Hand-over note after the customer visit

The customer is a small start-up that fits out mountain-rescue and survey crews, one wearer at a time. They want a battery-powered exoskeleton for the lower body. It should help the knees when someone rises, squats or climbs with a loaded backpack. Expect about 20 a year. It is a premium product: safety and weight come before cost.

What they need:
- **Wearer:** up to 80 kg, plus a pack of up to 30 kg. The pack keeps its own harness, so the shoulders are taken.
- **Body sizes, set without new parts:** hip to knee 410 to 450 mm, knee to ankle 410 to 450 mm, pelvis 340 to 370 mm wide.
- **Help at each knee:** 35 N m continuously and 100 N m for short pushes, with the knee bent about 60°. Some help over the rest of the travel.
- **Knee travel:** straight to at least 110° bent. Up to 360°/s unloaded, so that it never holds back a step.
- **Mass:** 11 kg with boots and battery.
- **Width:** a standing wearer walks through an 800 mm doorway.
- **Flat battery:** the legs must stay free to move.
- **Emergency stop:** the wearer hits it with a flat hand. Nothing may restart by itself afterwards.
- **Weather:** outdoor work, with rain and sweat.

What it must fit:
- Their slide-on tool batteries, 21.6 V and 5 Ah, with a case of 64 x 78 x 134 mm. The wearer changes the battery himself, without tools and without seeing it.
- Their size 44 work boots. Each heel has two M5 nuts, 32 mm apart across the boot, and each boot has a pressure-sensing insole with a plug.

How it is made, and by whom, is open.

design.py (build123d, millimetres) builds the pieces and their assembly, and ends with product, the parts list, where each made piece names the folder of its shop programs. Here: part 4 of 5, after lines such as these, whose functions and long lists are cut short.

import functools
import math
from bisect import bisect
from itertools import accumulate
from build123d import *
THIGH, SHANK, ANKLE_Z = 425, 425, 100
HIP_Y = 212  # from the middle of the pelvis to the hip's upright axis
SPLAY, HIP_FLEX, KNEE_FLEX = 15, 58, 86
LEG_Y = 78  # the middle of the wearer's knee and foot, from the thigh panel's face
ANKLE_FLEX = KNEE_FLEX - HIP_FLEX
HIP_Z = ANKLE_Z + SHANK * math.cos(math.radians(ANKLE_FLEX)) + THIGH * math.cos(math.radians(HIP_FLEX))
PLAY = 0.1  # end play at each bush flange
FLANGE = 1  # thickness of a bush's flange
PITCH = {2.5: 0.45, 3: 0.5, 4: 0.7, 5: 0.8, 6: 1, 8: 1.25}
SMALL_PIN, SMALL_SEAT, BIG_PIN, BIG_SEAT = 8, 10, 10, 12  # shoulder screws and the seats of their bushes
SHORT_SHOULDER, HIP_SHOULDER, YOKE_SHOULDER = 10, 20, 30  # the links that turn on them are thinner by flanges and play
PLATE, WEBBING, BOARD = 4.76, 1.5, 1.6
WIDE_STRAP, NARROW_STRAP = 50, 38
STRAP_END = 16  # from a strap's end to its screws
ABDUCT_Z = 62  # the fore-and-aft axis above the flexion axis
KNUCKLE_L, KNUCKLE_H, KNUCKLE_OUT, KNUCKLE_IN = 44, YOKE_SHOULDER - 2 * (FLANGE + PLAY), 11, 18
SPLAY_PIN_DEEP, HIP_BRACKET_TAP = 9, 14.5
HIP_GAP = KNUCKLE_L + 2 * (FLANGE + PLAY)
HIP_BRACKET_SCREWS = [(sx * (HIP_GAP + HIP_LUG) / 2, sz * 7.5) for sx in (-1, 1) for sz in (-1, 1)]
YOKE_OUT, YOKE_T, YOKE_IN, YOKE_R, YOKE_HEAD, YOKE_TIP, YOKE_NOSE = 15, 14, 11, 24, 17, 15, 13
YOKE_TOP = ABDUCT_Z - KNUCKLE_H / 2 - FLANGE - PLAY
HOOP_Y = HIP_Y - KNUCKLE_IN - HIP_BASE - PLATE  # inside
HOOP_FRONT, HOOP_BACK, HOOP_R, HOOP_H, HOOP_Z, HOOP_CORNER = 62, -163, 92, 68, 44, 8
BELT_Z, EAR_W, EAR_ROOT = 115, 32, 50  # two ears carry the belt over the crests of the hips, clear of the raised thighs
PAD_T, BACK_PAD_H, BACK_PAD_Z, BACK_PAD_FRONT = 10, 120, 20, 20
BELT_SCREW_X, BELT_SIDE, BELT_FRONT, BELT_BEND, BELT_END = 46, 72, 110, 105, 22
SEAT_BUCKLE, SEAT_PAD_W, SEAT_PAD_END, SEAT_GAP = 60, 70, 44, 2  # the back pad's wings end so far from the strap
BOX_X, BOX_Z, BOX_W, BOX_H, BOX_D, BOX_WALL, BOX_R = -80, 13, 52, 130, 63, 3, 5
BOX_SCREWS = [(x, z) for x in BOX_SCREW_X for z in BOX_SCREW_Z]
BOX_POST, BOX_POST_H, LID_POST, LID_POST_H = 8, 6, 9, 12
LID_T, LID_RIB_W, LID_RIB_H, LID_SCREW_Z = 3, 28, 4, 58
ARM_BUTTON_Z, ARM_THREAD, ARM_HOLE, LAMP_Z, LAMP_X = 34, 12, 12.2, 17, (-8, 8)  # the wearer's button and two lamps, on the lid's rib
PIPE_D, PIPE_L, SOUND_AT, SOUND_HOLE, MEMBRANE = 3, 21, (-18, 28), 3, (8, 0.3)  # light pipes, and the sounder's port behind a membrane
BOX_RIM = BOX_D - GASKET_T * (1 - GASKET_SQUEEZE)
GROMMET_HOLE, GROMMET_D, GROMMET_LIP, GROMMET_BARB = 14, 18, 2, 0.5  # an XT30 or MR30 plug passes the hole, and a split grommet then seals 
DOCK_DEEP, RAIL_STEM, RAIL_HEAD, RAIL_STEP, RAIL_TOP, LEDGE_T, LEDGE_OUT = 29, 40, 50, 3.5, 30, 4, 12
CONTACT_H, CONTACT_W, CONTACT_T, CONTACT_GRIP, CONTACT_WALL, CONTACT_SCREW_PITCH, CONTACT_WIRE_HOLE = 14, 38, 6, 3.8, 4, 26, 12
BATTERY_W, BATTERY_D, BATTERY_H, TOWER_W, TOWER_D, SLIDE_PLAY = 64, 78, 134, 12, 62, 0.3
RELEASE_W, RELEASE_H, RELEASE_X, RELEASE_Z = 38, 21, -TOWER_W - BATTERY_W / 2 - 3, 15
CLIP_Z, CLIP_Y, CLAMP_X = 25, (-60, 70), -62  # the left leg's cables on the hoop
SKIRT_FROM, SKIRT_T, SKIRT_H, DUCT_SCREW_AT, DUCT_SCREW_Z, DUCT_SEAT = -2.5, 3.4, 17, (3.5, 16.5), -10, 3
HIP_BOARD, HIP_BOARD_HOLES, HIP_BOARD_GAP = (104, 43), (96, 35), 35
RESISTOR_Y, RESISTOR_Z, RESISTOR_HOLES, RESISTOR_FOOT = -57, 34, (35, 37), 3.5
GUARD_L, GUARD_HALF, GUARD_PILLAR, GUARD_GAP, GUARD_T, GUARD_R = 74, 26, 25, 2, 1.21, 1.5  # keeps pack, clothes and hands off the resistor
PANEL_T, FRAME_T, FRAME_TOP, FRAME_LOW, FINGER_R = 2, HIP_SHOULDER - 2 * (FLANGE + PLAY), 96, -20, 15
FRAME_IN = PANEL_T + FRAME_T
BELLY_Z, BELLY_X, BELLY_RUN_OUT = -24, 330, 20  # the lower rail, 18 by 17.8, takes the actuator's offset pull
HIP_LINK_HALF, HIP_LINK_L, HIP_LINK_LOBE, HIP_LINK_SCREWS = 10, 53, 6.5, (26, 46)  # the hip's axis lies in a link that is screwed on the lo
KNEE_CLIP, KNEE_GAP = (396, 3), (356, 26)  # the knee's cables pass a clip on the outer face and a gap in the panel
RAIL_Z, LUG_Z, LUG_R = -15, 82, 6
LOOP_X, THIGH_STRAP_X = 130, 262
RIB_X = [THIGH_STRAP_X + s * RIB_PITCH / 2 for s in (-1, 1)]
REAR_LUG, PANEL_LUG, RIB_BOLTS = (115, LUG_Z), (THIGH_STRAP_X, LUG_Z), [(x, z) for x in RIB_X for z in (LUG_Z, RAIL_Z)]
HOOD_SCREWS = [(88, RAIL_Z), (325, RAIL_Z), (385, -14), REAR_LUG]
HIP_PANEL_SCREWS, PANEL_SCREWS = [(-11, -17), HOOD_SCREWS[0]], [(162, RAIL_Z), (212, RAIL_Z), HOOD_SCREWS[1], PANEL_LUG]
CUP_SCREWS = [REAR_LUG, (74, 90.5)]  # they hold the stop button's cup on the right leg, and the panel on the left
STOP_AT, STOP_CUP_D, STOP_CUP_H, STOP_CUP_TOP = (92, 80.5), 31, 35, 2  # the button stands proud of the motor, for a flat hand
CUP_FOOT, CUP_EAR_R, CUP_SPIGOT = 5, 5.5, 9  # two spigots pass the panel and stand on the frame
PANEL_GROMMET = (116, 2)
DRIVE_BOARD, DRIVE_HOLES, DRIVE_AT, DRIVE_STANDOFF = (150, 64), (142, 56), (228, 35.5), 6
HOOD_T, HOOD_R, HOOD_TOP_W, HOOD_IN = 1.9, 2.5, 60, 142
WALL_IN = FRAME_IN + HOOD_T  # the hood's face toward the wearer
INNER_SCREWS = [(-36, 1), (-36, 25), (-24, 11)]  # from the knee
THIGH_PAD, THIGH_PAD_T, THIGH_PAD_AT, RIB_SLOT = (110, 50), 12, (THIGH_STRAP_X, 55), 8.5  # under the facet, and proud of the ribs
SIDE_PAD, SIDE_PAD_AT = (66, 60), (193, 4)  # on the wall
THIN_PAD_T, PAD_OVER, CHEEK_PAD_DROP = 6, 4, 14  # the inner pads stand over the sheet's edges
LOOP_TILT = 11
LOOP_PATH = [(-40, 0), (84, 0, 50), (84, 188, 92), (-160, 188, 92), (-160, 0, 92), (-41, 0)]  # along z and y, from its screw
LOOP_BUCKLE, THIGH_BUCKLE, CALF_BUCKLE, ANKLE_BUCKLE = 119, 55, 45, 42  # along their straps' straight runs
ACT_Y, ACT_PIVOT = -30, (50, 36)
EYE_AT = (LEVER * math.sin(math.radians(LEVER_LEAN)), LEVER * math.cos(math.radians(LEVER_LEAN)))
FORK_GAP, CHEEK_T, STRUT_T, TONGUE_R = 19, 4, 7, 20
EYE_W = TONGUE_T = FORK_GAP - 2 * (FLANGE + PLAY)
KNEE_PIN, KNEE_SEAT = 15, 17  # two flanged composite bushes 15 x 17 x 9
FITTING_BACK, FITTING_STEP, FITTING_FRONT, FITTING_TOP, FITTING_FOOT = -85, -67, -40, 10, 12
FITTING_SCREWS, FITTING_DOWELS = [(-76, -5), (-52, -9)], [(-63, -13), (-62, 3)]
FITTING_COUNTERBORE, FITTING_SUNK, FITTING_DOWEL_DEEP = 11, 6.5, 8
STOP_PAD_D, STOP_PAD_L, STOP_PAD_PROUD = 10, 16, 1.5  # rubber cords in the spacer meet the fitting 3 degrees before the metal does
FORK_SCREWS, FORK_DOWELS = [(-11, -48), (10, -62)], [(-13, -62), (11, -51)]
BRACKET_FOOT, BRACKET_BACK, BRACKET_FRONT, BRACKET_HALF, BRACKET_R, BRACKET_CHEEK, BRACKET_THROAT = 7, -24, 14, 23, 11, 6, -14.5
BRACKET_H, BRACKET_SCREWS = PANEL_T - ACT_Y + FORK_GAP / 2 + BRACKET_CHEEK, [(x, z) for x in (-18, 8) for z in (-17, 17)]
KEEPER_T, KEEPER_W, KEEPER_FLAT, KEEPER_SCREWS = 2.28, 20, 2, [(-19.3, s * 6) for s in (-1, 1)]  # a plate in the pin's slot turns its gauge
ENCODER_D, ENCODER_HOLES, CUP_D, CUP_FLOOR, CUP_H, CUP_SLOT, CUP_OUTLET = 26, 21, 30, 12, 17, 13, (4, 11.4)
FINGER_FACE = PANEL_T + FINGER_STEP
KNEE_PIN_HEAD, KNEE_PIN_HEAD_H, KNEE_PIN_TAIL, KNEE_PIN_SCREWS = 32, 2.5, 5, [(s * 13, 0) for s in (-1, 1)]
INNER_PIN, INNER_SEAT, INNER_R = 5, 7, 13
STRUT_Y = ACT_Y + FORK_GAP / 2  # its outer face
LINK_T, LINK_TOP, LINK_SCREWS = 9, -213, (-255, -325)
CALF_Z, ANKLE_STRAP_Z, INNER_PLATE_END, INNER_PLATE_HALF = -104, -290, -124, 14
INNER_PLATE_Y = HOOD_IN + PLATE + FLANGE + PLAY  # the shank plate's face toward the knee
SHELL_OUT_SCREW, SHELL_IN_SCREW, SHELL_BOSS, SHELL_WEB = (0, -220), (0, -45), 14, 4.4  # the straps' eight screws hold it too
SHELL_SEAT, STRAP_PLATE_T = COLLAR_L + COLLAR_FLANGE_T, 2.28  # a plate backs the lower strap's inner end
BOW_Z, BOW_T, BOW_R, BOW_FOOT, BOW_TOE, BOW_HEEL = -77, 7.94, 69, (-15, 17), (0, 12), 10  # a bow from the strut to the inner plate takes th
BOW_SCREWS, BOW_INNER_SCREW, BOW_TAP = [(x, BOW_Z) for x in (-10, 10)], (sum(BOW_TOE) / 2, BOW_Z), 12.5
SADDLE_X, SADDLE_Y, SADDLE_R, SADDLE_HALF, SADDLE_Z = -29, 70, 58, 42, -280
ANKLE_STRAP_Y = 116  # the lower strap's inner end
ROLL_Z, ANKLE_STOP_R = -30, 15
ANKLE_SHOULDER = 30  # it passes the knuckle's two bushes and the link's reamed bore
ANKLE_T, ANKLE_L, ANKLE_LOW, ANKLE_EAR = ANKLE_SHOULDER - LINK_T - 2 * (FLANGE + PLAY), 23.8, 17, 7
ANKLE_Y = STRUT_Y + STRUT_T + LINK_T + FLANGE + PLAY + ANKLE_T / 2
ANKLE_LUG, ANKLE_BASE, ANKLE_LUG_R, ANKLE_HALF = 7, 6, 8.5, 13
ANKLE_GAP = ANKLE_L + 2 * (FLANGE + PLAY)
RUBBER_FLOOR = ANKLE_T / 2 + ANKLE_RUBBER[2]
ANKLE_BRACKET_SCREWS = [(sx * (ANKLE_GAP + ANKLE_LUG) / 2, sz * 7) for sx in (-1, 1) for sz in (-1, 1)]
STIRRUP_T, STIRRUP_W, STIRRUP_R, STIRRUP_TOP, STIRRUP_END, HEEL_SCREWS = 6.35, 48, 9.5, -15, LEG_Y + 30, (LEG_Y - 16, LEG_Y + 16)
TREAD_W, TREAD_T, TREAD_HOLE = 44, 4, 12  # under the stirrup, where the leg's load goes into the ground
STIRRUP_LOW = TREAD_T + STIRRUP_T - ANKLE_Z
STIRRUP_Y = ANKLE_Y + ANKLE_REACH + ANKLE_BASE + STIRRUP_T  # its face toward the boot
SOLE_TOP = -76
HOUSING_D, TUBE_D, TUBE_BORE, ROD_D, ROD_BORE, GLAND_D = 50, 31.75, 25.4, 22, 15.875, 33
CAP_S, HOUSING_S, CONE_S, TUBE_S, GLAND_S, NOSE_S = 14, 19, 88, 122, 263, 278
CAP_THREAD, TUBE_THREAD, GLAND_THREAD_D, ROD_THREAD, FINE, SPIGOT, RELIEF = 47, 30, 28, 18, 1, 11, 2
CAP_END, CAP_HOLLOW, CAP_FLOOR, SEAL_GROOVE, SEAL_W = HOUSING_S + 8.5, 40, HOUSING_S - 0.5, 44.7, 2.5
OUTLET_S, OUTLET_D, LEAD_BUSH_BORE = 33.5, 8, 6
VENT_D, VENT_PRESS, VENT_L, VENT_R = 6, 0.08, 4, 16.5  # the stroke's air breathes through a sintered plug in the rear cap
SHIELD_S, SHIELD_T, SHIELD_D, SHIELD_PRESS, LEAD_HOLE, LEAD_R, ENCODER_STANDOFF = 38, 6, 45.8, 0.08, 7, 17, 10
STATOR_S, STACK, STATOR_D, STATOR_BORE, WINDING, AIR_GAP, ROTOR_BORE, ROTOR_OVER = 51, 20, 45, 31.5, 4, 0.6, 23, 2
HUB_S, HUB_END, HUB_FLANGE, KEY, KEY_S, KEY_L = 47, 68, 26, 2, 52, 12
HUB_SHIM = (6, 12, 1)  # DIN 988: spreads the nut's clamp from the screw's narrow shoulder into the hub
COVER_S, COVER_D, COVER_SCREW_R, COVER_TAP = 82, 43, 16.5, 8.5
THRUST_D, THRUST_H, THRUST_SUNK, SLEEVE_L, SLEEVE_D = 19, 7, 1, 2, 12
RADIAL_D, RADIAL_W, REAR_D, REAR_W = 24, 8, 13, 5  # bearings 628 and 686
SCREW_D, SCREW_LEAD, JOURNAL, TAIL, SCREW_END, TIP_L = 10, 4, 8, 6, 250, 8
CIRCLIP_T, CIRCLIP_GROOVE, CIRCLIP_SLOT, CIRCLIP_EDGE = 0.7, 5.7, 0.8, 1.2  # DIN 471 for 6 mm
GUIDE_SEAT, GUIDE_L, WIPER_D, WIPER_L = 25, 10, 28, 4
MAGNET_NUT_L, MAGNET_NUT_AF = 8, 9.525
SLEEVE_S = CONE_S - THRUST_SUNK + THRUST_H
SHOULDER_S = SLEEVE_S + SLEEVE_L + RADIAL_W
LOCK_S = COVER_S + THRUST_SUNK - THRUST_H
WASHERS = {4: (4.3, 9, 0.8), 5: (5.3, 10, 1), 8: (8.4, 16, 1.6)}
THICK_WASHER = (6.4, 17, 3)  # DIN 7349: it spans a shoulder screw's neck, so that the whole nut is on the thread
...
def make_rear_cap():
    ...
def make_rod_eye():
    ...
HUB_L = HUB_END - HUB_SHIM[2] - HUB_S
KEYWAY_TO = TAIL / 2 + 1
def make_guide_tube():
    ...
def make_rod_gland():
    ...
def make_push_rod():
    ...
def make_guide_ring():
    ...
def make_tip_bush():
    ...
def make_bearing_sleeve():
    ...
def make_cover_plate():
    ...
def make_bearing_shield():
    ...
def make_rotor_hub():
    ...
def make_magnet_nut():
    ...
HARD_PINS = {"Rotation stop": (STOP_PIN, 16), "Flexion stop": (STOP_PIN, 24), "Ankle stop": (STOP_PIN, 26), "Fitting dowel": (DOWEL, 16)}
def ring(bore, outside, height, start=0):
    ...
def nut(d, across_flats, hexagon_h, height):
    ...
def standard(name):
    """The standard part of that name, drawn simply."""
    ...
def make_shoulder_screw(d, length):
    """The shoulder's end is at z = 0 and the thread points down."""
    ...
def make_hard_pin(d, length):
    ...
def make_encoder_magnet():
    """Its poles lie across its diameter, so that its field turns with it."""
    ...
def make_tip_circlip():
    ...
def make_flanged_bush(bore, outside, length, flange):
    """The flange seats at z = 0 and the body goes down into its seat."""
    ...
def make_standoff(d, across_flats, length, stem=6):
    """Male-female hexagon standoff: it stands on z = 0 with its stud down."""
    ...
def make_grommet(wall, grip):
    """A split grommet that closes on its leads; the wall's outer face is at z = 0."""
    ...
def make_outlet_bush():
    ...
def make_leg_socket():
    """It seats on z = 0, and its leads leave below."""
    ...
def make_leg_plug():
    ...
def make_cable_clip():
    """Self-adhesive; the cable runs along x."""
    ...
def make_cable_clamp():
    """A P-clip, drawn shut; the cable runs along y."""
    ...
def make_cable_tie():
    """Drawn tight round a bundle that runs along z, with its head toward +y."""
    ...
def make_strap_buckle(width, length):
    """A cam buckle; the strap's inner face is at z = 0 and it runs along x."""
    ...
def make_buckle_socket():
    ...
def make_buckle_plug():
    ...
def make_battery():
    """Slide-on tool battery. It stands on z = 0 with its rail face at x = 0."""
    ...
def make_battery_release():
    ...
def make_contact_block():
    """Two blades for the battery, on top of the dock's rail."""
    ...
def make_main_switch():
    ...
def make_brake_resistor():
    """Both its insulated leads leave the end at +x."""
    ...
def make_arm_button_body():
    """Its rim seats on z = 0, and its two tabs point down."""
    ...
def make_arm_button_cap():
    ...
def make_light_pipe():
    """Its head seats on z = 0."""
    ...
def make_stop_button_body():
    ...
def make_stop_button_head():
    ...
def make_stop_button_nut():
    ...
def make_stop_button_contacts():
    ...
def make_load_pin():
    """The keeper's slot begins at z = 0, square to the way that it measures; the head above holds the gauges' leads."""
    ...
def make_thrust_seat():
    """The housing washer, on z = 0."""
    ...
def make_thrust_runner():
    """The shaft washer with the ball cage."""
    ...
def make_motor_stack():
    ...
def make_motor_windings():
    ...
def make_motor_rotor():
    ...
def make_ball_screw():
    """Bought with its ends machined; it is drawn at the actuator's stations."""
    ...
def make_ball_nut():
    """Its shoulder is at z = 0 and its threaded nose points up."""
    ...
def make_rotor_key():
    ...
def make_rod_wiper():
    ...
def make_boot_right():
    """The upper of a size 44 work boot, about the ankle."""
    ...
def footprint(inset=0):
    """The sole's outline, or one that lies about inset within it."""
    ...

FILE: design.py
@functools.cache
def make_sole_right():
    floor = -ANKLE_Z
    with BuildPart() as sole:
        extrude(Pos(0, 0, floor) * footprint(), SOLE_TOP - floor, dir=(0, 0, 1))
        for notch in ([(160, floor), (200, floor + 5, 80), (235, floor + 17), (235, floor)], [(34, floor), (38, floor + 7), (70, floor + 7), (92, floor)]):  # toe spring and arch
            extrude(side(0) * outline(notch), 70, both=True, mode=Mode.SUBTRACT)
        recess = [(0, floor), (STIRRUP_END + 1, floor), (STIRRUP_END + 1, STIRRUP_LOW), (STIRRUP_Y, STIRRUP_LOW, STIRRUP_R), (STIRRUP_Y, SOLE_TOP), (0, SOLE_TOP)]
        extrude(Pos(0, -LEG_Y, 0) * (Plane.YZ * outline(recess)), STIRRUP_W / 2 + 0.5, both=True, mode=Mode.SUBTRACT)  # for the stirrup, with two M5 nuts
        with Locations([Pos(0, y - LEG_Y, STIRRUP_LOW) * FLIP for y in HEEL_SCREWS]):
            Hole(2.5, HEEL_NUT)
    return sole.part


def make_insole_right():
    with BuildPart() as insole:
        extrude(Pos(0, 0, SOLE_TOP) * footprint(18), INSOLE_T, dir=(0, 0, 1))
    return insole.part


def make_boot_left():
    return mirrored(make_boot_right())


def make_sole_left():
    return mirrored(make_sole_right())


def make_insole_left():
    return mirrored(make_insole_right())


# ---- Where the links stand. Each frame is the right leg's.
PELVIS = Pos(0, 0, HIP_Z)
HIP = PELVIS * Pos(0, -HIP_Y, ABDUCT_Z)
YOKE = PELVIS * Pos(0, -HIP_Y, 0) * Rot(0, 0, -SPLAY)
THIGH_AT = YOKE * Pos(0, -YOKE_OUT - PLAY - FLANGE - FRAME_IN, 0) * Rot(0, 90 - HIP_FLEX, 0)
KNEE = THIGH_AT * Pos(THIGH, 0, 0)
SHANK_AT = KNEE * Rot(0, KNEE_FLEX - 90, 0)
ANKLE = SHANK_AT * Pos(0, 0, -SHANK)
FOOT = ANKLE * Rot(0, -ANKLE_FLEX, 0)
ROLL = FOOT * Pos(0, ANKLE_Y, ROLL_Z)
BOOT = FOOT * Pos(0, LEG_Y, 0)
ACT = THIGH_AT * Pos(ACT_PIVOT[0], ACT_Y, ACT_PIVOT[1]) * Rot(0, 90 - ACT_SLOPE, 0)  # z along the rod
HOOP = PELVIS * Pos(0, 0, HOOP_Z)
BOX = PELVIS * Pos(BOX_X, -HOOP_Y - PLATE, BOX_Z)
DOCK = BOX * Pos(DOCK_FACE, -DOCK_DEEP, 0)
POWER_Y = -BOX_WALL - BOX_POST_H
CONTROL_Y = POWER_Y - BOARD - HIP_BOARD_GAP
POWER_BOARD, CONTROLLER_BOARD = [BOX * Pos(0, y, 0) * OUTWARD * Rot(0, 0, 90) for y in (POWER_Y, CONTROL_Y)]
BELT, SEAT, RESISTOR, DUCT = PELVIS * Pos(0, 0, BELT_Z), PELVIS * SEAT_PLANE, HOOP * RESISTOR_ON_HOOP, HOOP * DUCT_ON_HOOP
LID = BOX * Pos(0, -BOX_D, 0)
ARM_BUTTON = LID * outward(LID_FACE, [(0, ARM_BUTTON_Z)])[0]
LEG_SOCKET = THIGH_AT * Pos(0, PANEL_T + FRAME_T / 2, 0) * SOCKET_AT
STOP_BUTTON = THIGH_AT * outward(-STOP_CUP_H, [STOP_AT])[0]
DRIVE_Y = WALL_IN - DRIVE_STANDOFF
CHEEK_Y = STRUT_Y - FORK_GAP - CHEEK_T  # the fork's outer face
LINK_Y = STRUT_Y + STRUT_T  # the ankle link's outer face
LOOP = THIGH_AT * Pos(LOOP_X, WALL_IN + WEBBING, RAIL_Z) * Rot(0, LOOP_TILT, 0) * ACROSS_THIGH

THIGH_STRAP = THIGH_AT * Pos(THIGH_STRAP_X, 0, 0) * ACROSS_THIGH
CALF_STRAP, ANKLE_STRAP = SHANK_AT * Pos(0, 0, CALF_Z), SHANK_AT * Pos(0, 0, ANKLE_STRAP_Z)
STIRRUP = FOOT * Plane.YZ.location
SIDES = ("right", "left")
COPIES, BODIES = {}, {"right foot": []}


def sided(place, which, symmetry="y"):
    """A right leg's place on either side. symmetry: the piece's own axis across which it is symmetric, or has been mirrored."""
    if which == "right":
        return place
    at = Plane(place)
    o, x, z = [Vector(v.X, -v.Y, v.Z) for v in (at.origin, at.x_dir, at.z_dir)]
    return Plane(o, x_dir=-x if symmetry == "x" else x, z_dir=-z if symmetry == "z" else z).location


def fit(name, shape, link, frame, places=(Location(),), sides=SIDES, symmetry="y"):
    """Copies of a piece at places in a frame, on the given sides; notes their names and their link."""
    copies = []
    for which in sides:
        for place in places:
            names = COPIES.setdefault(name, [])
            names.append((f"{name}-{len(names) + 1}", which, link))
            BODIES.setdefault(body_of(link, which), []).append(names[-1][0])
            copies.append(sided(frame * place, which, symmetry) * shape)
    return copies


def fix(name, link, frame, places, sides=SIDES):
    return fit(name, standard(name), link, frame, places, sides)


def body_of(link, which):
    return link if link in ("pelvis", "stop button", "arm button") else f"{which} {link}"


def station(*stations):
    return [Pos(0, 0, s) for s in stations]


def both_faces(middle, width, point=(0, 0)):
    """Places on the two faces of a plate, each looking out of it."""
    return outward(middle - width / 2, [point]) + inward(middle + width / 2, [point])


def under_washer(places):
    return [p * Pos(0, 0, WASHERS[4][2]) for p in places]


def bars(free, tab):
    """Where a parted strap's two bars lie on it: the inner one, then the outer."""
    return [on_band(path, *holes[0][:2]) for path, _, _, holes in (free, tab)]


RIGHT, LEFT = SIDES[:1], SIDES[1:]
LUG_FACES = [Pos(HIP_GAP / 2, 0, 0) * REARWARD, Pos(-HIP_GAP / 2, 0, 0) * FORWARD]
LAP_SEATS = [p * Pos(0, 0, PLATE) for p in LAP_SCREWS]
BELT_BAR = on_band(BELT_PATH, 0, STRAP_END) * Pos(0, 0, -WEBBING) * FLIP
BUCKLE = BELT * Plane((BELT_FRONT + WEBBING / 2, 12, 0), x_dir=(0, -1, 0), z_dir=(1, 0, 0)).location
HOOP_CLIPS = [Plane((HOOP_BACK - deep, y, CLIP_Z), x_dir=(0, 1, 0), z_dir=(-1, 0, 0)).location for deep, y in zip((PLATE, 2 * PLATE), CLIP_Y)]
GUARD = Plane((0, 0, 0), x_dir=(0, 1, 0), z_dir=(1, 0, 0)).location
# A tie behind the housing's front grommet, and a clamp on the hoop's arm, take a pull on the hip loops off the plugs.
TIE = BOX * BOX_GROMMETS[2] * Pos(0, 0, -BOX_WALL - GROMMET_LIP - TIE_HEAD[2] / 2)
CLAMP, CLAMP_SEAT = HOOP * Pos(CLAMP_X, HOOP_Y + PLATE, CLIP_Z) * INWARD * Rot(0, 0, 90), [Pos(CLAMP_SCREW, 0, 2 * CLAMP_T)]
SHANK_CLIP_Z = (-151, -182)
SHANK_CLIPS = [Pos(0, LINK_Y, z) * INWARD * Rot(0, 0, 90) for z in SHANK_CLIP_Z]
THIGH_BARS = [LOOP * on_band(LOOP_PATH, 0, -LOOP_PATH[0][0]), *[THIGH_STRAP * p for p in bars(THIGH_FREE, THIGH_TAB)]]
SHELL_OUT_Y, SHELL_IN_Y = STRUT_Y - SHELL_SEAT, INNER_PLATE_Y + PLATE + SHELL_SEAT
SADDLE = SHANK_AT * Pos(SADDLE_X, SADDLE_Y, BOW_Z)
DUCT_SEATS = [place * Pos(0, 0, DUCT_SEAT) for place in DUCT_SCREWS]
LOAD_PIN = THIGH_AT * outward(PANEL_T - BRACKET_H, [ACT_PIVOT])[0]
THRUST_BEARINGS = [Pos(0, 0, COVER_S + THRUST_SUNK) * FLIP, Pos(0, 0, CONE_S - THRUST_SUNK)]
ROLL_NUT = Pos(-ANKLE_GAP / 2 - ANKLE_LUG, 0, 0)
ENCODER_S = SHIELD_S - ENCODER_STANDOFF - BOARD
MAGNET_S = SHIELD_S - MAGNET_NUT_L


# ---- Cables. A route is a list of corners (body, point, bend radius or 0 for the least).
def corners(link, frame, *points, which="right"):
    places = [((frame * Pos(*p[:3])).position, p[3] if len(p) > 3 else 0) for p in points]
    return [(body_of(link, which), Vector(p.X, p.Y if which == "right" else -p.Y, p.Z), radius) for p, radius in places]


def strand(route, first_way, radius, angle):
    """One strand of a bundle: the route, set off by radius at that angle round it from first_way."""
    ways = [(b[1] - a[1]).normalized() for a, b in zip(route, route[1:])]
    offset, points = (first_way * radius).rotate(Axis((0, 0, 0), ways[0]), angle), []
    for (link, point, bend), before, after in zip(route, ways[:1] + ways, ways + ways[-1:]):
        mitre = before + after
        points.append((link, point + offset - before * (offset.dot(mitre) / before.dot(mitre)), bend))
        offset -= mitre * (2 * offset.dot(mitre) / mitre.dot(mitre))
    return points


def cable(d, finish, route):
    """A cable along a route, with each corner rounded. It crosses a joint in the bend of the first corner beyond it."""
    ways = [(b[1] - a[1]).normalized() for a, b in zip(route, route[1:])]
    through = [(*route[0][:2], ways[0])]
    for (last, *_), (link, point, radius), before, after in zip(route, route[1:], ways, ways[1:]):
        half, radius = math.radians(before.get_angle(after)) / 2, max(radius, 3.2 * d)
        if last == link:
            through.append((link, point - before * (radius * math.tan(half)), before))
        if last == link and half > 0.5:
            through.append((link, point + (after - before).normalized() * (radius / math.cos(half) - radius), (before + after).normalized()))
        through.append((link, point + after * (radius * math.tan(half)), after))
    through.append((*route[-1][:2], ways[-1]))
    through = [p for p, q in zip(through, [*through[1:], None]) if q is None or (p[1] - q[1]).length > 1]
    return {"d": d, "finish": finish, "through": [[link, [round(v, 2) for v in point], [round(v, 4) for v in way]] for link, point, way in through]}


if __name__ == "__main__":
    small_bush, big_bush, trunnion = make_flanged_bush(SMALL_PIN, SMALL_SEAT, 7.5, 15), make_flanged_bush(BIG_PIN, BIG_SEAT, 7, 18), make_shoulder_screw(SMALL_PIN, SHORT_SHOULDER)
    encoder, narrow_bar, wide_bar, clip = make_encoder_board(), make_narrow_bar(), make_wide_bar(), make_cable_clip()
    hard_pins, pin_washer, encoder_magnet = {name: make_hard_pin(*size) for name, size in HARD_PINS.items()}, ring(*THICK_WASHER), make_encoder_magnet()
    assembly = Compound(children=[
        *fit("Hip hoop", make_hip_hoop(), "pelvis", HOOP, sides=RIGHT),  # Hip hoop
        *fit("Hoop arm", make_hoop_arm(), "pelvis", HOOP, sides=RIGHT),  # Hoop arm
        *fix("Lap washer", "pelvis", HOOP, LAP_SEATS, RIGHT),  # Lap washer
        *fix("Lap screw", "pelvis", HOOP, [p * Pos(0, 0, WASHERS[5][2]) for p in LAP_SEATS], RIGHT),  # Lap screw
        *fit("Back pad", make_back_pad(), "pelvis", PELVIS, station(BACK_PAD_Z), RIGHT),  # Back pad
        *fit("Belt half", make_belt_half(), "pelvis", BELT, symmetry="z"),  # Belt half
        *fit("Wide bar", wide_bar, "pelvis", BELT, [BELT_BAR]),  # Wide bar
        *fix("Belt screw", "pelvis", HOOP, [place for place, d in HOOP_SUNK if d == 4]),  # Belt screw
        *fit("Buckle socket", make_buckle_socket(), "pelvis", BUCKLE, sides=RIGHT),  # Buckle socket
        *fit("Buckle plug", make_buckle_plug(), "pelvis", BUCKLE, [Rot(0, 0, 180)], RIGHT),  # Buckle plug
        *fit("Belt pad", make_belt_pad(), "pelvis", BELT, symmetry="z"),  # Belt pad
        *fit("Seat strap", make_seat_strap(), "pelvis", SEAT, sides=RIGHT),  # Seat strap
        *fit("Seat tab", make_seat_tab(), "pelvis", SEAT, sides=RIGHT),  # Seat tab
        *fit("Seat pad", make_seat_pad(), "pelvis", SEAT, sides=RIGHT),  # Seat pad
        *fit("Seat buckle", make_strap_buckle(WIDE_STRAP, 20), "pelvis", SEAT, [on_band(SEAT_PATH, 3, SEAT_BUCKLE)], RIGHT),  # Seat buckle
        *fit("Wide bar", wide_bar, "pelvis", SEAT, bars(SEAT_FREE, SEAT_TAB), RIGHT),  # Wide bar
        *fix("Seat screw", "pelvis", HOOP, outward(-HOOP_Y - PLATE, SEAT_BOLTS)),  # Seat screw
        *fit("Hip housing", make_hip_housing(), "pelvis", BOX, sides=RIGHT),  # Hip housing
        *fit("Housing wedge", make_housing_wedge(), "pelvis", BOX, sides=RIGHT),  # Housing wedge
        *fix("Housing washer", "pelvis", BOX, outward(-BOX_WALL, BOX_SCREWS), RIGHT),  # Housing washer
        *fix("Housing screw", "pelvis", BOX, under_washer(outward(-BOX_WALL, BOX_SCREWS[:2])), RIGHT),  # Housing screw
        *fix("Wedge screw", "pelvis", BOX, under_washer(outward(-BOX_WALL, BOX_SCREWS[2:])), RIGHT),  # Wedge screw
        *fix("Housing insert", "pelvis", BOX, outward(POWER_Y, BOX_POSTS) + outward(-BOX_D, LID_SCREWS) + CONTACT_SCREWS, RIGHT),  # Housing insert
        *fit("Power board", make_power_board(), "pelvis", POWER_BOARD, sides=RIGHT),  # Power board
        *fit("Board pillar", make_standoff(3, 5.5, HIP_BOARD_GAP), "pelvis", BOX, outward(POWER_Y - BOARD, BOX_POSTS), RIGHT),  # Board pillar
        *fit("Controller board", make_controller_board(), "pelvis", CONTROLLER_BOARD, sides=RIGHT),  # Controller board
        *fix("Controller screw", "pelvis", BOX, outward(CONTROL_Y - BOARD, BOX_POSTS), RIGHT),  # Controller screw
        *fit("Main switch", make_main_switch(), "pelvis", BOX, [ROCKER_AT], RIGHT),  # Main switch
        *fit("Resistor grommet", make_grommet(BOX_WALL, PAIR_BORE), "pelvis", BOX, BOX_GROMMETS[:1], RIGHT),  # Resistor grommet
        *fit("Housing grommet", make_grommet(BOX_WALL, TRUNK_BORE), "pelvis", BOX, BOX_GROMMETS[1:], RIGHT),  # Housing grommet
        *fit("Lid gasket", make_lid_gasket(), "pelvis", BOX, outward(-BOX_RIM, [(0, 0)]), RIGHT),  # Lid gasket
        *fit("Housing lid", make_housing_lid(), "pelvis", LID, sides=RIGHT),  # Housing lid
        *fit("Arm button body", make_arm_button_body(), "pelvis", ARM_BUTTON, sides=RIGHT),  # Arm button body
        *fit("Arm button cap", make_arm_button_cap(), "arm button", ARM_BUTTON, sides=RIGHT),  # Arm button cap
        *fit("Arm button nut", nut(ARM_THREAD, *ARM_NUT, ARM_NUT[1]), "pelvis", ARM_BUTTON, station(LID_FACE - ARM_NUT[1]), RIGHT),  # Arm button nut
        *fit("Light pipe", make_light_pipe(), "pelvis", LID, outward(LID_FACE, LAMPS), RIGHT),  # Light pipe
        *fit("Sound membrane", Cylinder(MEMBRANE[0] / 2, MEMBRANE[1], align=UP), "pelvis", LID, inward(0, [SOUND_AT]), RIGHT),  # Sound membrane
        *fix("Lid screw", "pelvis", BOX, outward(-BOX_D - LID_T, LID_SCREWS), RIGHT),  # Lid screw
        *fit("Contact block", make_contact_block(), "pelvis", DOCK, station(RAIL_TOP), RIGHT),  # Contact block
        *fix("Contact screw", "pelvis", BOX, [p * Pos(0, 0, CONTACT_GRIP) for p in CONTACT_SCREWS], RIGHT),  # Contact screw
        *fit("Battery", make_battery(), "pelvis", DOCK, station(LEDGE_T - BOX_H / 2), RIGHT),  # Battery
        *fit("Battery release", make_battery_release(), "pelvis", DOCK, outward(-BATTERY_D / 2, [(RELEASE_X, LEDGE_T - BOX_H / 2 + RELEASE_Z)]), RIGHT),  # Battery release
        *fit("Brake resistor", make_brake_resistor(), "pelvis", RESISTOR, sides=RIGHT),  # Brake resistor
        *fit("Guard pillar", make_standoff(4, 7, GUARD_PILLAR, GUARD_STUD), "pelvis", RESISTOR, [Pos(*p, RESISTOR_FOOT) for p in RESISTOR_FEET], RIGHT),  # Guard pillar
        *fit("Resistor guard", make_resistor_guard(), "pelvis", RESISTOR, [GUARD], RIGHT),  # Resistor guard
        *fix("Resistor screw", "pelvis", RESISTOR, [Pos(*p, GUARD_H + GUARD_T) for p in RESISTOR_FEET], RIGHT),  # Resistor screw
        *fit("Cable duct", make_cable_duct(), "pelvis", DUCT, sides=RIGHT),  # Cable duct
        *fix("Duct washer", "pelvis", DUCT, DUCT_SEATS, RIGHT),  # Duct washer
        *fix("Duct screw", "pelvis", DUCT, under_washer(DUCT_SEATS), RIGHT),  # Duct screw
        *fit("Hoop clip", clip, "pelvis", HOOP, HOOP_CLIPS, RIGHT),  # Hoop clip
        *fit("Cable tie", make_cable_tie(), "pelvis", TIE, sides=RIGHT),  # Cable tie
        *fit("Cable clamp", make_cable_clamp(), "pelvis", CLAMP, sides=RIGHT),  # Cable clamp
        *fix("Clamp washer", "pelvis", CLAMP, CLAMP_SEAT, RIGHT),  # Clamp washer
        *fix("Clamp screw", "pelvis", CLAMP, under_washer(CLAMP_SEAT), RIGHT),  # Clamp screw

        *fit("Hip bracket", make_hip_bracket(), "pelvis", HIP, symmetry="x"),  # Hip bracket
        *fix("Hoop screw", "pelvis", HIP, inward(HIP_Y - HOOP_Y, HIP_BRACKET_SCREWS)),  # Hoop screw
        *fit("Trunnion bush", small_bush, "pelvis", HIP, LUG_FACES),  # Trunnion bush
        *fit("Hip knuckle", make_hip_knuckle(), "hip knuckle", HIP, symmetry="x"),  # Hip knuckle
        *fit("Trunnion screw", trunnion, "hip knuckle", HIP, [Pos(KNUCKLE_L / 2, 0, 0) * FORWARD, Pos(-KNUCKLE_L / 2, 0, 0) * REARWARD]),  # Trunnion screw
        *fit("Knuckle bush", big_bush, "hip knuckle", HIP, [Pos(0, 0, KNUCKLE_H / 2), Pos(0, 0, -KNUCKLE_H / 2) * FLIP]),  # Knuckle bush
        *fit("Rotation stop", hard_pins["Rotation stop"], "hip knuckle", HIP, [Pos(*SPLAY_PINS[0], SPLAY_PIN_DEEP - KNUCKLE_H / 2) * FLIP]),  # Rotation stop
        *fit("Hip yoke", make_hip_yoke(), "hip yoke", YOKE, symmetry="x"),  # Hip yoke
        *fit("Yoke screw", make_shoulder_screw(BIG_PIN, YOKE_SHOULDER), "hip yoke", YOKE, station(YOKE_TOP)),  # Yoke screw
        *fit("Hip screw", make_shoulder_screw(BIG_PIN, HIP_SHOULDER), "hip yoke", YOKE, outward(-YOKE_OUT, [(0, 0)])),  # Hip screw

        *fit("Thigh frame", make_thigh_frame(), "thigh", THIGH_AT, [Pos(0, PANEL_T + FRAME_T / 2, 0)]),  # Thigh frame
        *fit("Hip link", make_hip_link(), "thigh", THIGH_AT, [Pos(0, PANEL_T + FRAME_T / 2, 0)]),  # Hip link
        *fix("Hip link screw", "thigh", THIGH_AT, [Pos(x, PANEL_T + FRAME_T / 2, BELLY_Z) * FLIP for x in HIP_LINK_SCREWS]),  # Hip link screw
        *fit("Hip bush", big_bush, "thigh", THIGH_AT, both_faces(PANEL_T + FRAME_T / 2, FRAME_T)),  # Hip bush
        *fit("Flexion stop", hard_pins["Flexion stop"], "thigh", THIGH_AT, inward(PANEL_T, [HIP_PIN])),  # Flexion stop
        *fit("Leg socket", make_leg_socket(), "thigh", LEG_SOCKET),  # Leg socket
        *fit("Leg plug", make_leg_plug(), "thigh", LEG_SOCKET),  # Leg plug
        *fit("Thigh hood right", make_thigh_hood_right(), "thigh", THIGH_AT, sides=RIGHT),  # Thigh hood right
        *fit("Thigh hood left", make_thigh_hood_left(), "thigh", THIGH_AT, sides=LEFT),  # Thigh hood left
        *fix("Hood nut", "thigh", THIGH_AT, outward(HOOD_IN - HOOD_T, shifted(INNER_SCREWS, THIGH))),  # Hood nut
        *fix("Hood screw", "thigh", THIGH_AT, inward(WALL_IN, HOOD_SCREWS)),  # Hood screw
        *fit("Hood rib", make_hood_rib(), "thigh", THIGH_AT, [Pos(x, 0, 0) * ACROSS_THIGH for x in RIB_X], symmetry="z"),  # Hood rib
        *fix("Rib screw", "thigh", THIGH_AT * FACET_AT, [Pos(*p, HOOD_T) for p in FACET_RIB_SCREWS]),  # Rib screw
        *fix("Board standoff", "thigh", THIGH_AT, outward(WALL_IN, DRIVE_SCREWS)),  # Board standoff
        *fit("Drive board", make_drive_board(), "thigh", THIGH_AT, outward(DRIVE_Y, [DRIVE_AT])),  # Drive board
        *fix("Board screw", "thigh", THIGH_AT, outward(DRIVE_Y - BOARD, DRIVE_SCREWS)),  # Board screw
        *fit("Thigh panel right", make_thigh_panel_right(), "thigh", THIGH_AT, sides=RIGHT),  # Thigh panel right
        *fit("Thigh panel left", make_thigh_panel_left(), "thigh", THIGH_AT, sides=LEFT),  # Thigh panel left
        *fit("Hip panel", make_hip_panel(), "thigh", THIGH_AT, [Pos(0, PANEL_T / 2, 0)]),  # Hip panel
        *fit("Panel grommet", make_grommet(PANEL_T, MOTOR_BORE), "thigh", THIGH_AT, outward(0, [PANEL_GROMMET])),  # Panel grommet
        *fix("Panel screw", "thigh", THIGH_AT, outward(0, HIP_PANEL_SCREWS + PANEL_SCREWS)),  # Panel screw
        *fix("Panel screw", "thigh", THIGH_AT, outward(0, CUP_SCREWS), LEFT),  # Panel screw
        *fix("Lug screw", "thigh", THIGH_AT, outward(PANEL_T, RIB_BOLTS)),  # Lug screw
        *fit("Button cup", make_button_cup(), "thigh", THIGH_AT, outward(0, [STOP_AT]), RIGHT),  # Button cup
        *fix("Cup screw", "thigh", THIGH_AT, outward(-CUP_FOOT, CUP_SCREWS), RIGHT),  # Cup screw
        *fit("Stop button body", make_stop_button_body(), "thigh", STOP_BUTTON, sides=RIGHT),  # Stop button body
        *fit("Stop button head", make_stop_button_head(), "stop button", STOP_BUTTON, sides=RIGHT),  # Stop button head
        *fit("Stop button nut", make_stop_button_nut(), "thigh", STOP_BUTTON, sides=RIGHT),  # Stop button nut
        *fit("Stop button contacts", make_stop_button_contacts(), "thigh", STOP_BUTTON, sides=RIGHT),  # Stop button contacts
        *fit("Actuator bracket", make_actuator_bracket(), "thigh", THIGH_AT, [Pos(ACT_PIVOT[0], PANEL_T, ACT_PIVOT[1])], symmetry="z"),  # Actuator bracket
        *fix("Bracket screw", "thigh", THIGH_AT, outward(PANEL_T - BRACKET_FOOT, shifted(BRACKET_SCREWS, *ACT_PIVOT))),  # Bracket screw
        *fit("Load pin", make_load_pin(), "thigh", LOAD_PIN),  # Load pin
        *fit("Pin keeper", make_pin_keeper(), "thigh", LOAD_PIN),  # Pin keeper
        *fix("Keeper screw", "thigh", LOAD_PIN, [Pos(*p, KEEPER_T) for p in KEEPER_SCREWS]),  # Keeper screw
        *fit("Thigh pad", make_thigh_pad(), "thigh", THIGH_AT, [FACET_AT * Pos(*THIGH_PAD_AT) * FLIP], symmetry="x"),  # Thigh pad
        *fit("Side pad", make_side_pad(), "thigh", THIGH_AT, inward(WALL_IN, [SIDE_PAD_AT])),  # Side pad
        *fit("Cheek pad", make_cheek_pad(), "thigh", THIGH_AT, [CHEEK_AT * Pos(0, 0, -THIN_PAD_T / 2)], symmetry="z"),  # Cheek pad
        *fit("Knee pad", make_knee_pad(), "thigh", THIGH_AT, [TAB_AT * Pos(0, 0, -THIN_PAD_T / 2)], symmetry="z"),  # Knee pad
        *fit("Thigh loop", make_thigh_loop(), "thigh", LOOP, symmetry="z"),  # Thigh loop
        *fit("Loop pad", make_loop_pad(), "thigh", LOOP, symmetry="z"),  # Loop pad
        *fit("Thigh strap", make_thigh_strap(), "thigh", THIGH_STRAP, symmetry="z"),  # Thigh strap
        *fit("Thigh tab", make_thigh_tab(), "thigh", THIGH_STRAP, symmetry="z"),  # Thigh tab
        *fit("Thigh buckle", make_strap_buckle(NARROW_STRAP, 24), "thigh", Location(), [LOOP * on_band(LOOP_PATH, 4, LOOP_BUCKLE), THIGH_STRAP * on_band(THIGH_STRAP_PATH, 3, THIGH_BUCKLE)]),  # Thigh buckle
        *fit("Narrow bar", narrow_bar, "thigh", Location(), THIGH_BARS),  # Narrow bar
        *fix("Thigh strap screw", "thigh", THIGH_AT, outward(PANEL_T, STRAP_SCREWS)),  # Thigh strap screw
        *fix("Facet screw", "thigh", THIGH_AT * FACET_AT, [Pos(*p, HOOD_T) for p in FACET_SCREWS]),  # Facet screw

        *fit("Knee fitting right", make_knee_fitting_right(), "thigh", KNEE, sides=RIGHT),  # Knee fitting right
        *fit("Knee fitting left", make_knee_fitting_left(), "thigh", KNEE, sides=LEFT),  # Knee fitting left
        *fit("Fitting dowel", hard_pins["Fitting dowel"], "thigh", KNEE, inward(PANEL_T - FITTING_DOWEL_DEEP, FITTING_DOWELS)),  # Fitting dowel
        *fix("Fitting foot screw", "thigh", KNEE, outward(PANEL_T - FITTING_FOOT, FITTING_SCREWS[:1])),  # Fitting foot screw
        *fix("Fitting screw", "thigh", KNEE, outward(ACT_Y - TONGUE_T / 2 + FITTING_SUNK, FITTING_SCREWS[1:])),  # Fitting screw
        *fit("Knee bush", make_flanged_bush(KNEE_PIN, KNEE_SEAT, 9, 23), "thigh", KNEE, both_faces(ACT_Y, TONGUE_T)),  # Knee bush
        *fit("Knee pin", make_knee_pin(), "shank", SHANK_AT, inward(CHEEK_Y, [(0, 0)])),  # Knee pin
        *fix("Knee pin screw", "shank", SHANK_AT, outward(CHEEK_Y - KNEE_PIN_HEAD_H, KNEE_PIN_SCREWS)),  # Knee pin screw
        *fit("Encoder magnet", encoder_magnet, "shank", SHANK_AT, outward(LINK_Y + KNEE_PIN_TAIL, [(0, 0)])),  # Encoder magnet
        *fit("Knee clip", clip, "thigh", THIGH_AT, outward(PANEL_T, [KNEE_CLIP])),  # Knee clip
        *fit("Encoder cup", make_encoder_cup(), "thigh", KNEE, outward(FINGER_FACE, [(0, 0)])),  # Encoder cup
        *fit("Encoder board", encoder, "thigh", KNEE, [outward(FINGER_FACE - CUP_FLOOR, [(0, 0)])[0] * Rot(0, 0, 180)]),  # Encoder board
        *fix("Knee encoder screw", "thigh", KNEE, outward(FINGER_FACE - CUP_FLOOR - BOARD, ENCODER_SCREWS)),  # Knee encoder screw
        *fit("Inner thigh plate", make_inner_thigh_plate(), "thigh", KNEE, [Pos(0, HOOD_IN + PLATE / 2, 0)]),  # Inner thigh plate
        *fix("Inner plate screw", "thigh", KNEE, inward(HOOD_IN + PLATE, INNER_SCREWS)),  # Inner plate screw
        *fit("Inner knee screw", make_shoulder_screw(INNER_PIN, 6), "thigh", KNEE, inward(HOOD_IN + PLATE, [(0, 0)])),  # Inner knee screw
        *fit("Inner shank plate", make_inner_shank_plate(), "shank", SHANK_AT, [Pos(0, INNER_PLATE_Y + PLATE / 2, 0)]),  # Inner shank plate
        *fit("Inner knee bush", make_flanged_bush(INNER_PIN, INNER_SEAT, 5, 11), "shank", SHANK_AT, outward(INNER_PLATE_Y, [(0, 0)])),  # Inner knee bush

        *fit("Shank strut", make_shank_strut(), "shank", SHANK_AT, [Pos(0, STRUT_Y + STRUT_T / 2, 0)]),  # Shank strut
        *fit("Fork spacer", make_fork_spacer(), "shank", SHANK_AT, [Pos(0, ACT_Y, 0)]),  # Fork spacer

        *fit("Lever cheek", make_lever_cheek(), "shank", SHANK_AT, [Pos(0, CHEEK_Y + CHEEK_T / 2, 0)]),  # Lever cheek
        *fit("Stop pad", Cylinder(STOP_PAD_D / 2, STOP_PAD_L), "shank", SHANK_AT, outward(ACT_Y, STOP_PADS)),  # Stop pad
        *fix("Fork dowel", "shank", SHANK_AT, inward(CHEEK_Y, FORK_DOWELS)),  # Fork dowel
        *fix("Fork screw", "shank", SHANK_AT, outward(CHEEK_Y, FORK_SCREWS)),  # Fork screw
        *fit("Rod pin", make_shoulder_screw(SMALL_PIN, 30), "shank", SHANK_AT, outward(LINK_Y, [EYE_AT])),  # Rod pin
        *fit("Pin washer", pin_washer, "shank", SHANK_AT, inward(LINK_Y, [EYE_AT])),  # Pin washer
        *fix("Pin nut", "shank", SHANK_AT, inward(LINK_Y + THICK_WASHER[2], [EYE_AT])),  # Pin nut
        *fit("Shin bow", make_shin_bow(), "shank", SHANK_AT, station(BOW_Z), symmetry="z"),  # Shin bow
        *fix("Bow screw", "shank", SHANK_AT, outward(STRUT_Y, BOW_SCREWS)),  # Bow screw
        *fix("Bow end screw", "shank", SHANK_AT, inward(INNER_PLATE_Y + PLATE, [BOW_INNER_SCREW])),  # Bow end screw
        *fit("Shin saddle", make_shin_saddle(), "shank", SADDLE),  # Shin saddle
        *fix("Saddle screw", "shank", SADDLE, CUFF_SCREWS),  # Saddle screw
        *fit("Shank clip", clip, "shank", SHANK_AT, SHANK_CLIPS),  # Shank clip
        *fit("Shin shell right", make_shin_shell_right(), "shank", SHANK_AT, [FORWARD], RIGHT),  # Shin shell right
        *fit("Shin shell left", make_shin_shell_left(), "shank", SHANK_AT, [FORWARD], LEFT),  # Shin shell left
        *fit("Shell collar", make_shell_collar(), "shank", SHANK_AT, [head * FLIP for head in SHELL_HEADS]),  # Shell collar
        *fix("Shell screw", "shank", SHANK_AT, outward(SHELL_OUT_Y, [SHELL_OUT_SCREW]) + inward(SHELL_IN_Y, [SHELL_IN_SCREW])),  # Shell screw
        *fit("Shin pad", make_shin_pad(), "shank", SHANK_AT, [Pos(SADDLE_X, SADDLE_Y, z) for z in (BOW_Z, SADDLE_Z)]),  # Shin pad
        *fit("Calf strap", make_calf_strap(), "shank", CALF_STRAP, symmetry="z"),  # Calf strap
        *fit("Calf tab", make_calf_tab(), "shank", CALF_STRAP, symmetry="z"),  # Calf tab
        *fit("Calf buckle", make_strap_buckle(NARROW_STRAP, 24), "shank", CALF_STRAP, [on_band(CALF_PATH, 2, CALF_BUCKLE)]),  # Calf buckle
        *fit("Ankle strap", make_ankle_strap(), "shank", ANKLE_STRAP, symmetry="z"),  # Ankle strap
        *fit("Ankle tab", make_ankle_tab(), "shank", ANKLE_STRAP, symmetry="z"),  # Ankle tab
        *fit("Ankle buckle", make_strap_buckle(WIDE_STRAP, 20), "shank", ANKLE_STRAP, [on_band(ANKLE_PATH, 2, ANKLE_BUCKLE)]),  # Ankle buckle
        *fit("Narrow bar", narrow_bar, "shank", CALF_STRAP, bars(CALF_FREE, CALF_TAB)),  # Narrow bar
        *fix("Calf strap screw", "shank", SHANK_AT, outward(SHELL_OUT_Y, CALF_SCREWS)),  # Calf strap screw
        *fix("Inner strap screw", "shank", SHANK_AT, inward(SHELL_IN_Y, CALF_SCREWS)),  # Inner strap screw
        *fit("Wide bar", wide_bar, "shank", ANKLE_STRAP, bars(ANKLE_FREE, ANKLE_TAB)),  # Wide bar
        *fix("Link strap screw", "shank", SHANK_AT, outward(SHELL_OUT_Y, ANKLE_STRAP_SCREWS)),  # Link strap screw
        *fit("Strap plate", make_strap_plate(), "shank", ANKLE_STRAP, inward(ANKLE_STRAP_Y, [(0, 0)])),  # Strap plate
        *fix("Shell strap screw", "shank", SHANK_AT, SHELL_HEADS[-2:]),  # Shell strap screw
        *fit("Ankle link", make_ankle_link(), "shank", ANKLE, [Pos(0, LINK_Y + LINK_T / 2, 0)]),  # Ankle link
        *fix("Link screw", "shank", SHANK_AT, inward(LINK_Y + LINK_T, [(0, z) for z in LINK_SCREWS])),  # Link screw
        *fit("Ankle screw", make_shoulder_screw(BIG_PIN, ANKLE_SHOULDER), "shank", ANKLE, inward(LINK_Y, [(0, 0)])),  # Ankle screw
        *fix("Ankle washer", "shank", ANKLE, [Pos(0, LINK_Y - k * WASHERS[8][2], 0) * OUTWARD for k in (0, 1)]),  # Ankle washer
        *fix("Ankle nut", "shank", ANKLE, outward(LINK_Y - 2 * WASHERS[8][2], [(0, 0)])),  # Ankle nut

        *fit("Ankle knuckle", make_ankle_knuckle(), "ankle knuckle", FOOT, [Pos(0, ANKLE_Y, 0)]),  # Ankle knuckle
        *fit("Ankle bush", big_bush, "ankle knuckle", FOOT, both_faces(ANKLE_Y, ANKLE_T)),  # Ankle bush
        *fit("Ankle stop", hard_pins["Ankle stop"], "ankle knuckle", FOOT, outward(ANKLE_Y + ANKLE_T / 2, [(0, ANKLE_STOP_R)])),  # Ankle stop
        *fit("Roll bush", small_bush, "ankle knuckle", ROLL, [Pos(ANKLE_L / 2, 0, 0) * FORWARD, Pos(-ANKLE_L / 2, 0, 0) * REARWARD]),  # Roll bush
        *fit("Ankle bracket", make_ankle_bracket(), "foot", ROLL, symmetry="x"),  # Ankle bracket
        *fit("Ankle rubber", make_ankle_rubber(), "foot", ROLL, outward(RUBBER_FLOOR, [(0, 0)])),  # Ankle rubber
        *fit("Roll screw", make_shoulder_screw(SMALL_PIN, 40), "foot", ROLL, [ROLL_NUT * FORWARD]),  # Roll screw
        *fit("Pin washer", pin_washer, "foot", ROLL, [ROLL_NUT * REARWARD]),  # Pin washer
        *fix("Pin nut", "foot", ROLL, [ROLL_NUT * REARWARD * Pos(0, 0, THICK_WASHER[2])]),  # Pin nut
        *fit("Stirrup", make_stirrup(), "foot", STIRRUP, symmetry="z"),  # Stirrup
        *fix("Stirrup screw", "foot", ROLL, inward(STIRRUP_Y - ANKLE_Y, ANKLE_BRACKET_SCREWS)),  # Stirrup screw
        *fix("Heel screw", "foot", FOOT, [Pos(0, y, STIRRUP_LOW - STIRRUP_T) * FLIP for y in HEEL_SCREWS]),  # Heel screw
        *fit("Heel tread", make_heel_tread(), "foot", FOOT, station(TREAD_T / 2 - ANKLE_Z), symmetry="z"),  # Heel tread
        *fit("Boot right", make_boot_right(), "foot", BOOT, sides=RIGHT),  # Boot right
        *fit("Sole right", make_sole_right(), "foot", BOOT, sides=RIGHT),  # Sole right
        *fit("Insole right", make_insole_right(), "foot", BOOT, sides=RIGHT),  # Insole right
        *fit("Boot left", make_boot_left(), "foot", BOOT, sides=LEFT),  # Boot left
        *fit("Sole left", make_sole_left(), "foot", BOOT, sides=LEFT),  # Sole left
        *fit("Insole left", make_insole_left(), "foot", BOOT, sides=LEFT),  # Insole left

        *fit("Rear cap", make_rear_cap(), "actuator", ACT),  # Rear cap
        *fit("Cap bush", small_bush, "actuator", ACT, both_faces(0, EYE_W)),  # Cap bush
        *fix("Cap seal", "actuator", ACT, station(HOUSING_S + SEAL_W / 2)),  # Cap seal
        *fit("Cap vent", Cylinder((VENT_D + VENT_PRESS) / 2, VENT_L, align=DOWN), "actuator", ACT, [CAP_VENT]),  # Cap vent
        *fit("Motor housing", make_motor_housing(), "actuator", ACT, station(HOUSING_S)),  # Motor housing
        *fit("Outlet bush", make_outlet_bush(), "actuator", ACT, [Pos(HOUSING_D / 2, 0, OUTLET_S) * FORWARD]),  # Outlet bush
        *fit("Motor stack", make_motor_stack(), "actuator", ACT, station(STATOR_S)),  # Motor stack
        *fit("Motor windings", make_motor_windings(), "actuator", ACT, station(STATOR_S)),  # Motor windings
        *fit("Bearing shield", make_bearing_shield(), "actuator", ACT, station(SHIELD_S)),  # Bearing shield
        *fit("Lead bush", ring(LEAD_BUSH_BORE, LEAD_HOLE, SHIELD_T), "actuator", ACT, [Pos(LEAD_R, 0, SHIELD_S)]),  # Lead bush
        *fit("Rear bearing outer", ring(8.2, REAR_D, REAR_W), "actuator", ACT, station(SHIELD_S)),  # Rear bearing outer
        *fit("Encoder standoff", make_standoff(2.5, 5, ENCODER_STANDOFF), "actuator", ACT, [Pos(x, y, SHIELD_S) * FLIP for x, y in ENCODER_SCREWS]),  # Encoder standoff
        *fit("Encoder board", encoder, "actuator", ACT, station(ENCODER_S)),  # Encoder board
        *fix("Motor encoder screw", "actuator", ACT, [Pos(x, y, ENCODER_S) * FLIP for x, y in ENCODER_SCREWS]),  # Motor encoder screw
        *fit("Cover plate", make_cover_plate(), "actuator", ACT, station(COVER_S)),  # Cover plate
        *fix("Cover screw", "actuator", ACT, [Pos(x, y, COVER_S) * FLIP for x, y in COVER_SCREWS]),  # Cover screw
        *fit("Thrust seat", make_thrust_seat(), "actuator", ACT, THRUST_BEARINGS),  # Thrust seat
        *fit("Radial bearing outer", ring(13, RADIAL_D, RADIAL_W), "actuator", ACT, station(SHOULDER_S - RADIAL_W)),  # Radial bearing outer
        *fit("Guide tube", make_guide_tube(), "actuator", ACT, station(TUBE_S)),  # Guide tube
        *fit("Rod gland", make_rod_gland(), "actuator", ACT, station(GLAND_S)),  # Rod gland
        *fit("Rod bush", ring(ROD_D + 0.03, GUIDE_SEAT, GUIDE_L), "actuator", ACT, station(NOSE_S - WIPER_L - GUIDE_L)),  # Rod bush
        *fit("Rod wiper", make_rod_wiper(), "actuator", ACT, station(NOSE_S - WIPER_L)),  # Rod wiper
        *fit("Ball screw", make_ball_screw(), "spindle", ACT),  # Ball screw
        *fit("Radial bearing inner", ring(JOURNAL, 13, RADIAL_W), "spindle", ACT, station(SHOULDER_S - RADIAL_W)),  # Radial bearing inner
        *fit("Bearing sleeve", make_bearing_sleeve(), "spindle", ACT, station(SLEEVE_S)),  # Bearing sleeve
        *fit("Thrust runner", make_thrust_runner(), "spindle", ACT, THRUST_BEARINGS),  # Thrust runner
        *fix("Lock nut", "spindle", ACT, [Pos(0, 0, LOCK_S) * FLIP]),  # Lock nut
        *fit("Rotor key", make_rotor_key(), "spindle", ACT, [Pos(KEYWAY_TO - KEY - 0.2, 0, KEY_S)]),  # Rotor key
        *fit("Hub shim", ring(*HUB_SHIM), "spindle", ACT, station(HUB_S + HUB_L)),  # Hub shim
        *fit("Rotor hub", make_rotor_hub(), "spindle", ACT, station(HUB_S)),  # Rotor hub
        *fit("Motor rotor", make_motor_rotor(), "spindle", ACT, station(STATOR_S - ROTOR_OVER)),  # Motor rotor
        *fit("Hub spacer", ring(TAIL + 0.1, 8, HUB_S - SHIELD_S - REAR_W), "spindle", ACT, station(SHIELD_S + REAR_W)),  # Hub spacer
        *fit("Rear bearing inner", ring(TAIL, 8.2, REAR_W), "spindle", ACT, station(SHIELD_S)),  # Rear bearing inner
        *fit("Magnet nut", make_magnet_nut(), "spindle", ACT, station(MAGNET_S)),  # Magnet nut
        *fit("Encoder magnet", encoder_magnet, "spindle", ACT, station(MAGNET_S)),  # Encoder magnet
        *fit("Tip bush", make_tip_bush(), "spindle", ACT, station(SCREW_END)),  # Tip bush
        *fit("Tip circlip", make_tip_circlip(), "spindle", ACT, station(SCREW_END + TIP_L + (CIRCLIP_SLOT - CIRCLIP_T) / 2)),  # Tip circlip
        *fit("Ball nut", make_ball_nut(), "rod", ACT, station(ROD_S)),  # Ball nut
        *fit("Push rod", make_push_rod(), "rod", ACT, station(ROD_S)),  # Push rod
        *fit("Guide ring", make_guide_ring(), "rod", ACT, station(ROD_S)),  # Guide ring
        *fit("Rod eye", make_rod_eye(), "rod", ACT, [Pos(0, 0, ACT_LENGTH) * FLIP]),  # Rod eye
        *fit("Eye bush", small_bush, "rod", ACT * Pos(0, 0, ACT_LENGTH), both_faces(0, EYE_W)),  # Eye bush
    ])

    def of(name, which=None, link=None):
        """The names of a piece's copies, on one side or link."""
        return [copy for copy, s, on in COPIES[name] if which in (None, s) and link in (None, on)]

    def spot(frame, point=(0, 0, 0), which="right"):
        p = (frame * Pos(*point)).position
        return [round(v, 3) for v in (p.X, p.Y if which == "right" else -p.Y, p.Z)]

    def way(frame, direction, which="right"):
        v = ((frame * Pos(*direction)).position - frame.position).normalized()
        return [round(c, 6) for c in (v.X, v.Y if which == "right" else -v.Y, v.Z)]

    def made(material, finish, *names, **more):
        return {n: {"folder": n.lower().replace(" ", "_"), "material": material, "finish": finish, **more} for n in names}

    def bought(what, material, finish, grams, **more):
        return {"bought": what, "material": material, "finish": finish, "grams": grams, **more}

    def thread(male, d, start, end, pitch=FINE):
        start, end = [p if isinstance(p, (list, tuple)) else [0, 0, p] for p in (start, end)]
        return {"male": male, "d": d, "pitch": pitch, "from": start, "to": end}

    def shoulder(d, length, grams):
        m, stem, _, neck, *_ = SHOULDER[d]
        kind = "short thread" if d == INNER_PIN else "ISO 7379"
        return bought(f"shoulder screw {d} x {length}, M{m}, {kind}, 12.9", "alloy steel 12.9", "blackened steel", grams, threads=[thread(True, m, -neck, -stem, PITCH[m])])

    def bush(size):
        return bought(f"flanged plain bush {size}, plastic", "filled pa6 with solid lubricant", "dark grey plastic", 0.5)

    def pillar(d, length, grams, metal="brass", stem=6):
        return bought(f"male-female hexagon standoff M{d} x {length} + {stem}, {metal}", metal, metal, grams,
                      threads=[thread(True, d, 0, -stem, PITCH[d]), thread(False, d, length, length - 7, PITCH[d])])

    X, Y, Z, BACK, OUT, BELOW = (1, 0, 0), (0, 1, 0), (0, 0, 1), (-1, 0, 0), (0, -1, 0), (0, 0, -1)
    MOTOR = "frameless torque motor 45 x 20, bore 23, 0.42 N m, peak 1.2 N m, wound for 21.6 V, 12 A, 5700 rpm, with thermistor"
    BALL_SCREW = "ball screw and nut 10 x 4, cylindrical nut with M18 x 1 nose, ends machined, 4.5 kN"
    STOP = "emergency stop button 16 mm, 30 mm head, twist release, 2 NC"
    BUTTON = "sealed momentary push button 12 mm, flush, short body, 1 NO, IP67"
    BATTERY = "slide-on tool battery, lithium-ion 21.6 V 5 Ah 60 A, with protection circuit and thermistor"
    BOOTS = "work boot size 44 with two M5 heel nuts and a three-zone pressure insole"  # a stock boot and insole; a shoemaker cuts the heel and sets nuts and socket
    BELT_BUCKLE = "quick-release belt buckle for 50 mm webbing, adjustable at the plug, acetal"
    CONNECTOR = "sealed circular connector, M14 x 1 panel socket and plug, 2 poles 16 A and 6 poles 2 A, IP67"
    BRIGHT, BLACK, BLUE = "aluminium", "#202226 anodised aluminium", "#2a3fb0 anodised aluminium"
    pieces = {
        **made("aluminium 5052-H32", BLACK, "Hip hoop", "Hoop arm", "Resistor guard", "Stirrup", "Shin saddle", "Strap plate"),
        **made("aluminium 5052-H32", BRIGHT, "Thigh hood right", "Thigh hood left"),
        **made("aluminium 7075-T6", BLACK, "Hip bracket", "Hip knuckle", "Hip yoke", "Hip link", "Actuator bracket", "Ankle link", "Ankle knuckle", "Shank strut", "Shin bow"),
        **made("aluminium 7075-T6", BRIGHT, "Thigh frame", "Hood rib", "Knee fitting right", "Knee fitting left", "Lever cheek", "Fork spacer", "Ankle bracket", "Cover plate", "Rotor hub"),
        **made("aluminium 6061-T6", BRIGHT, "Inner thigh plate", "Inner shank plate", "Bearing shield"),
        **made("aluminium 6061-T6", BLACK, "Narrow bar", "Wide bar", "Button cup", "Shell collar"),
        **made("aluminium 7075-T6", BRIGHT, "Rear cap", threads=[thread(True, CAP_THREAD, HOUSING_S + SEAL_W, CAP_END)]),
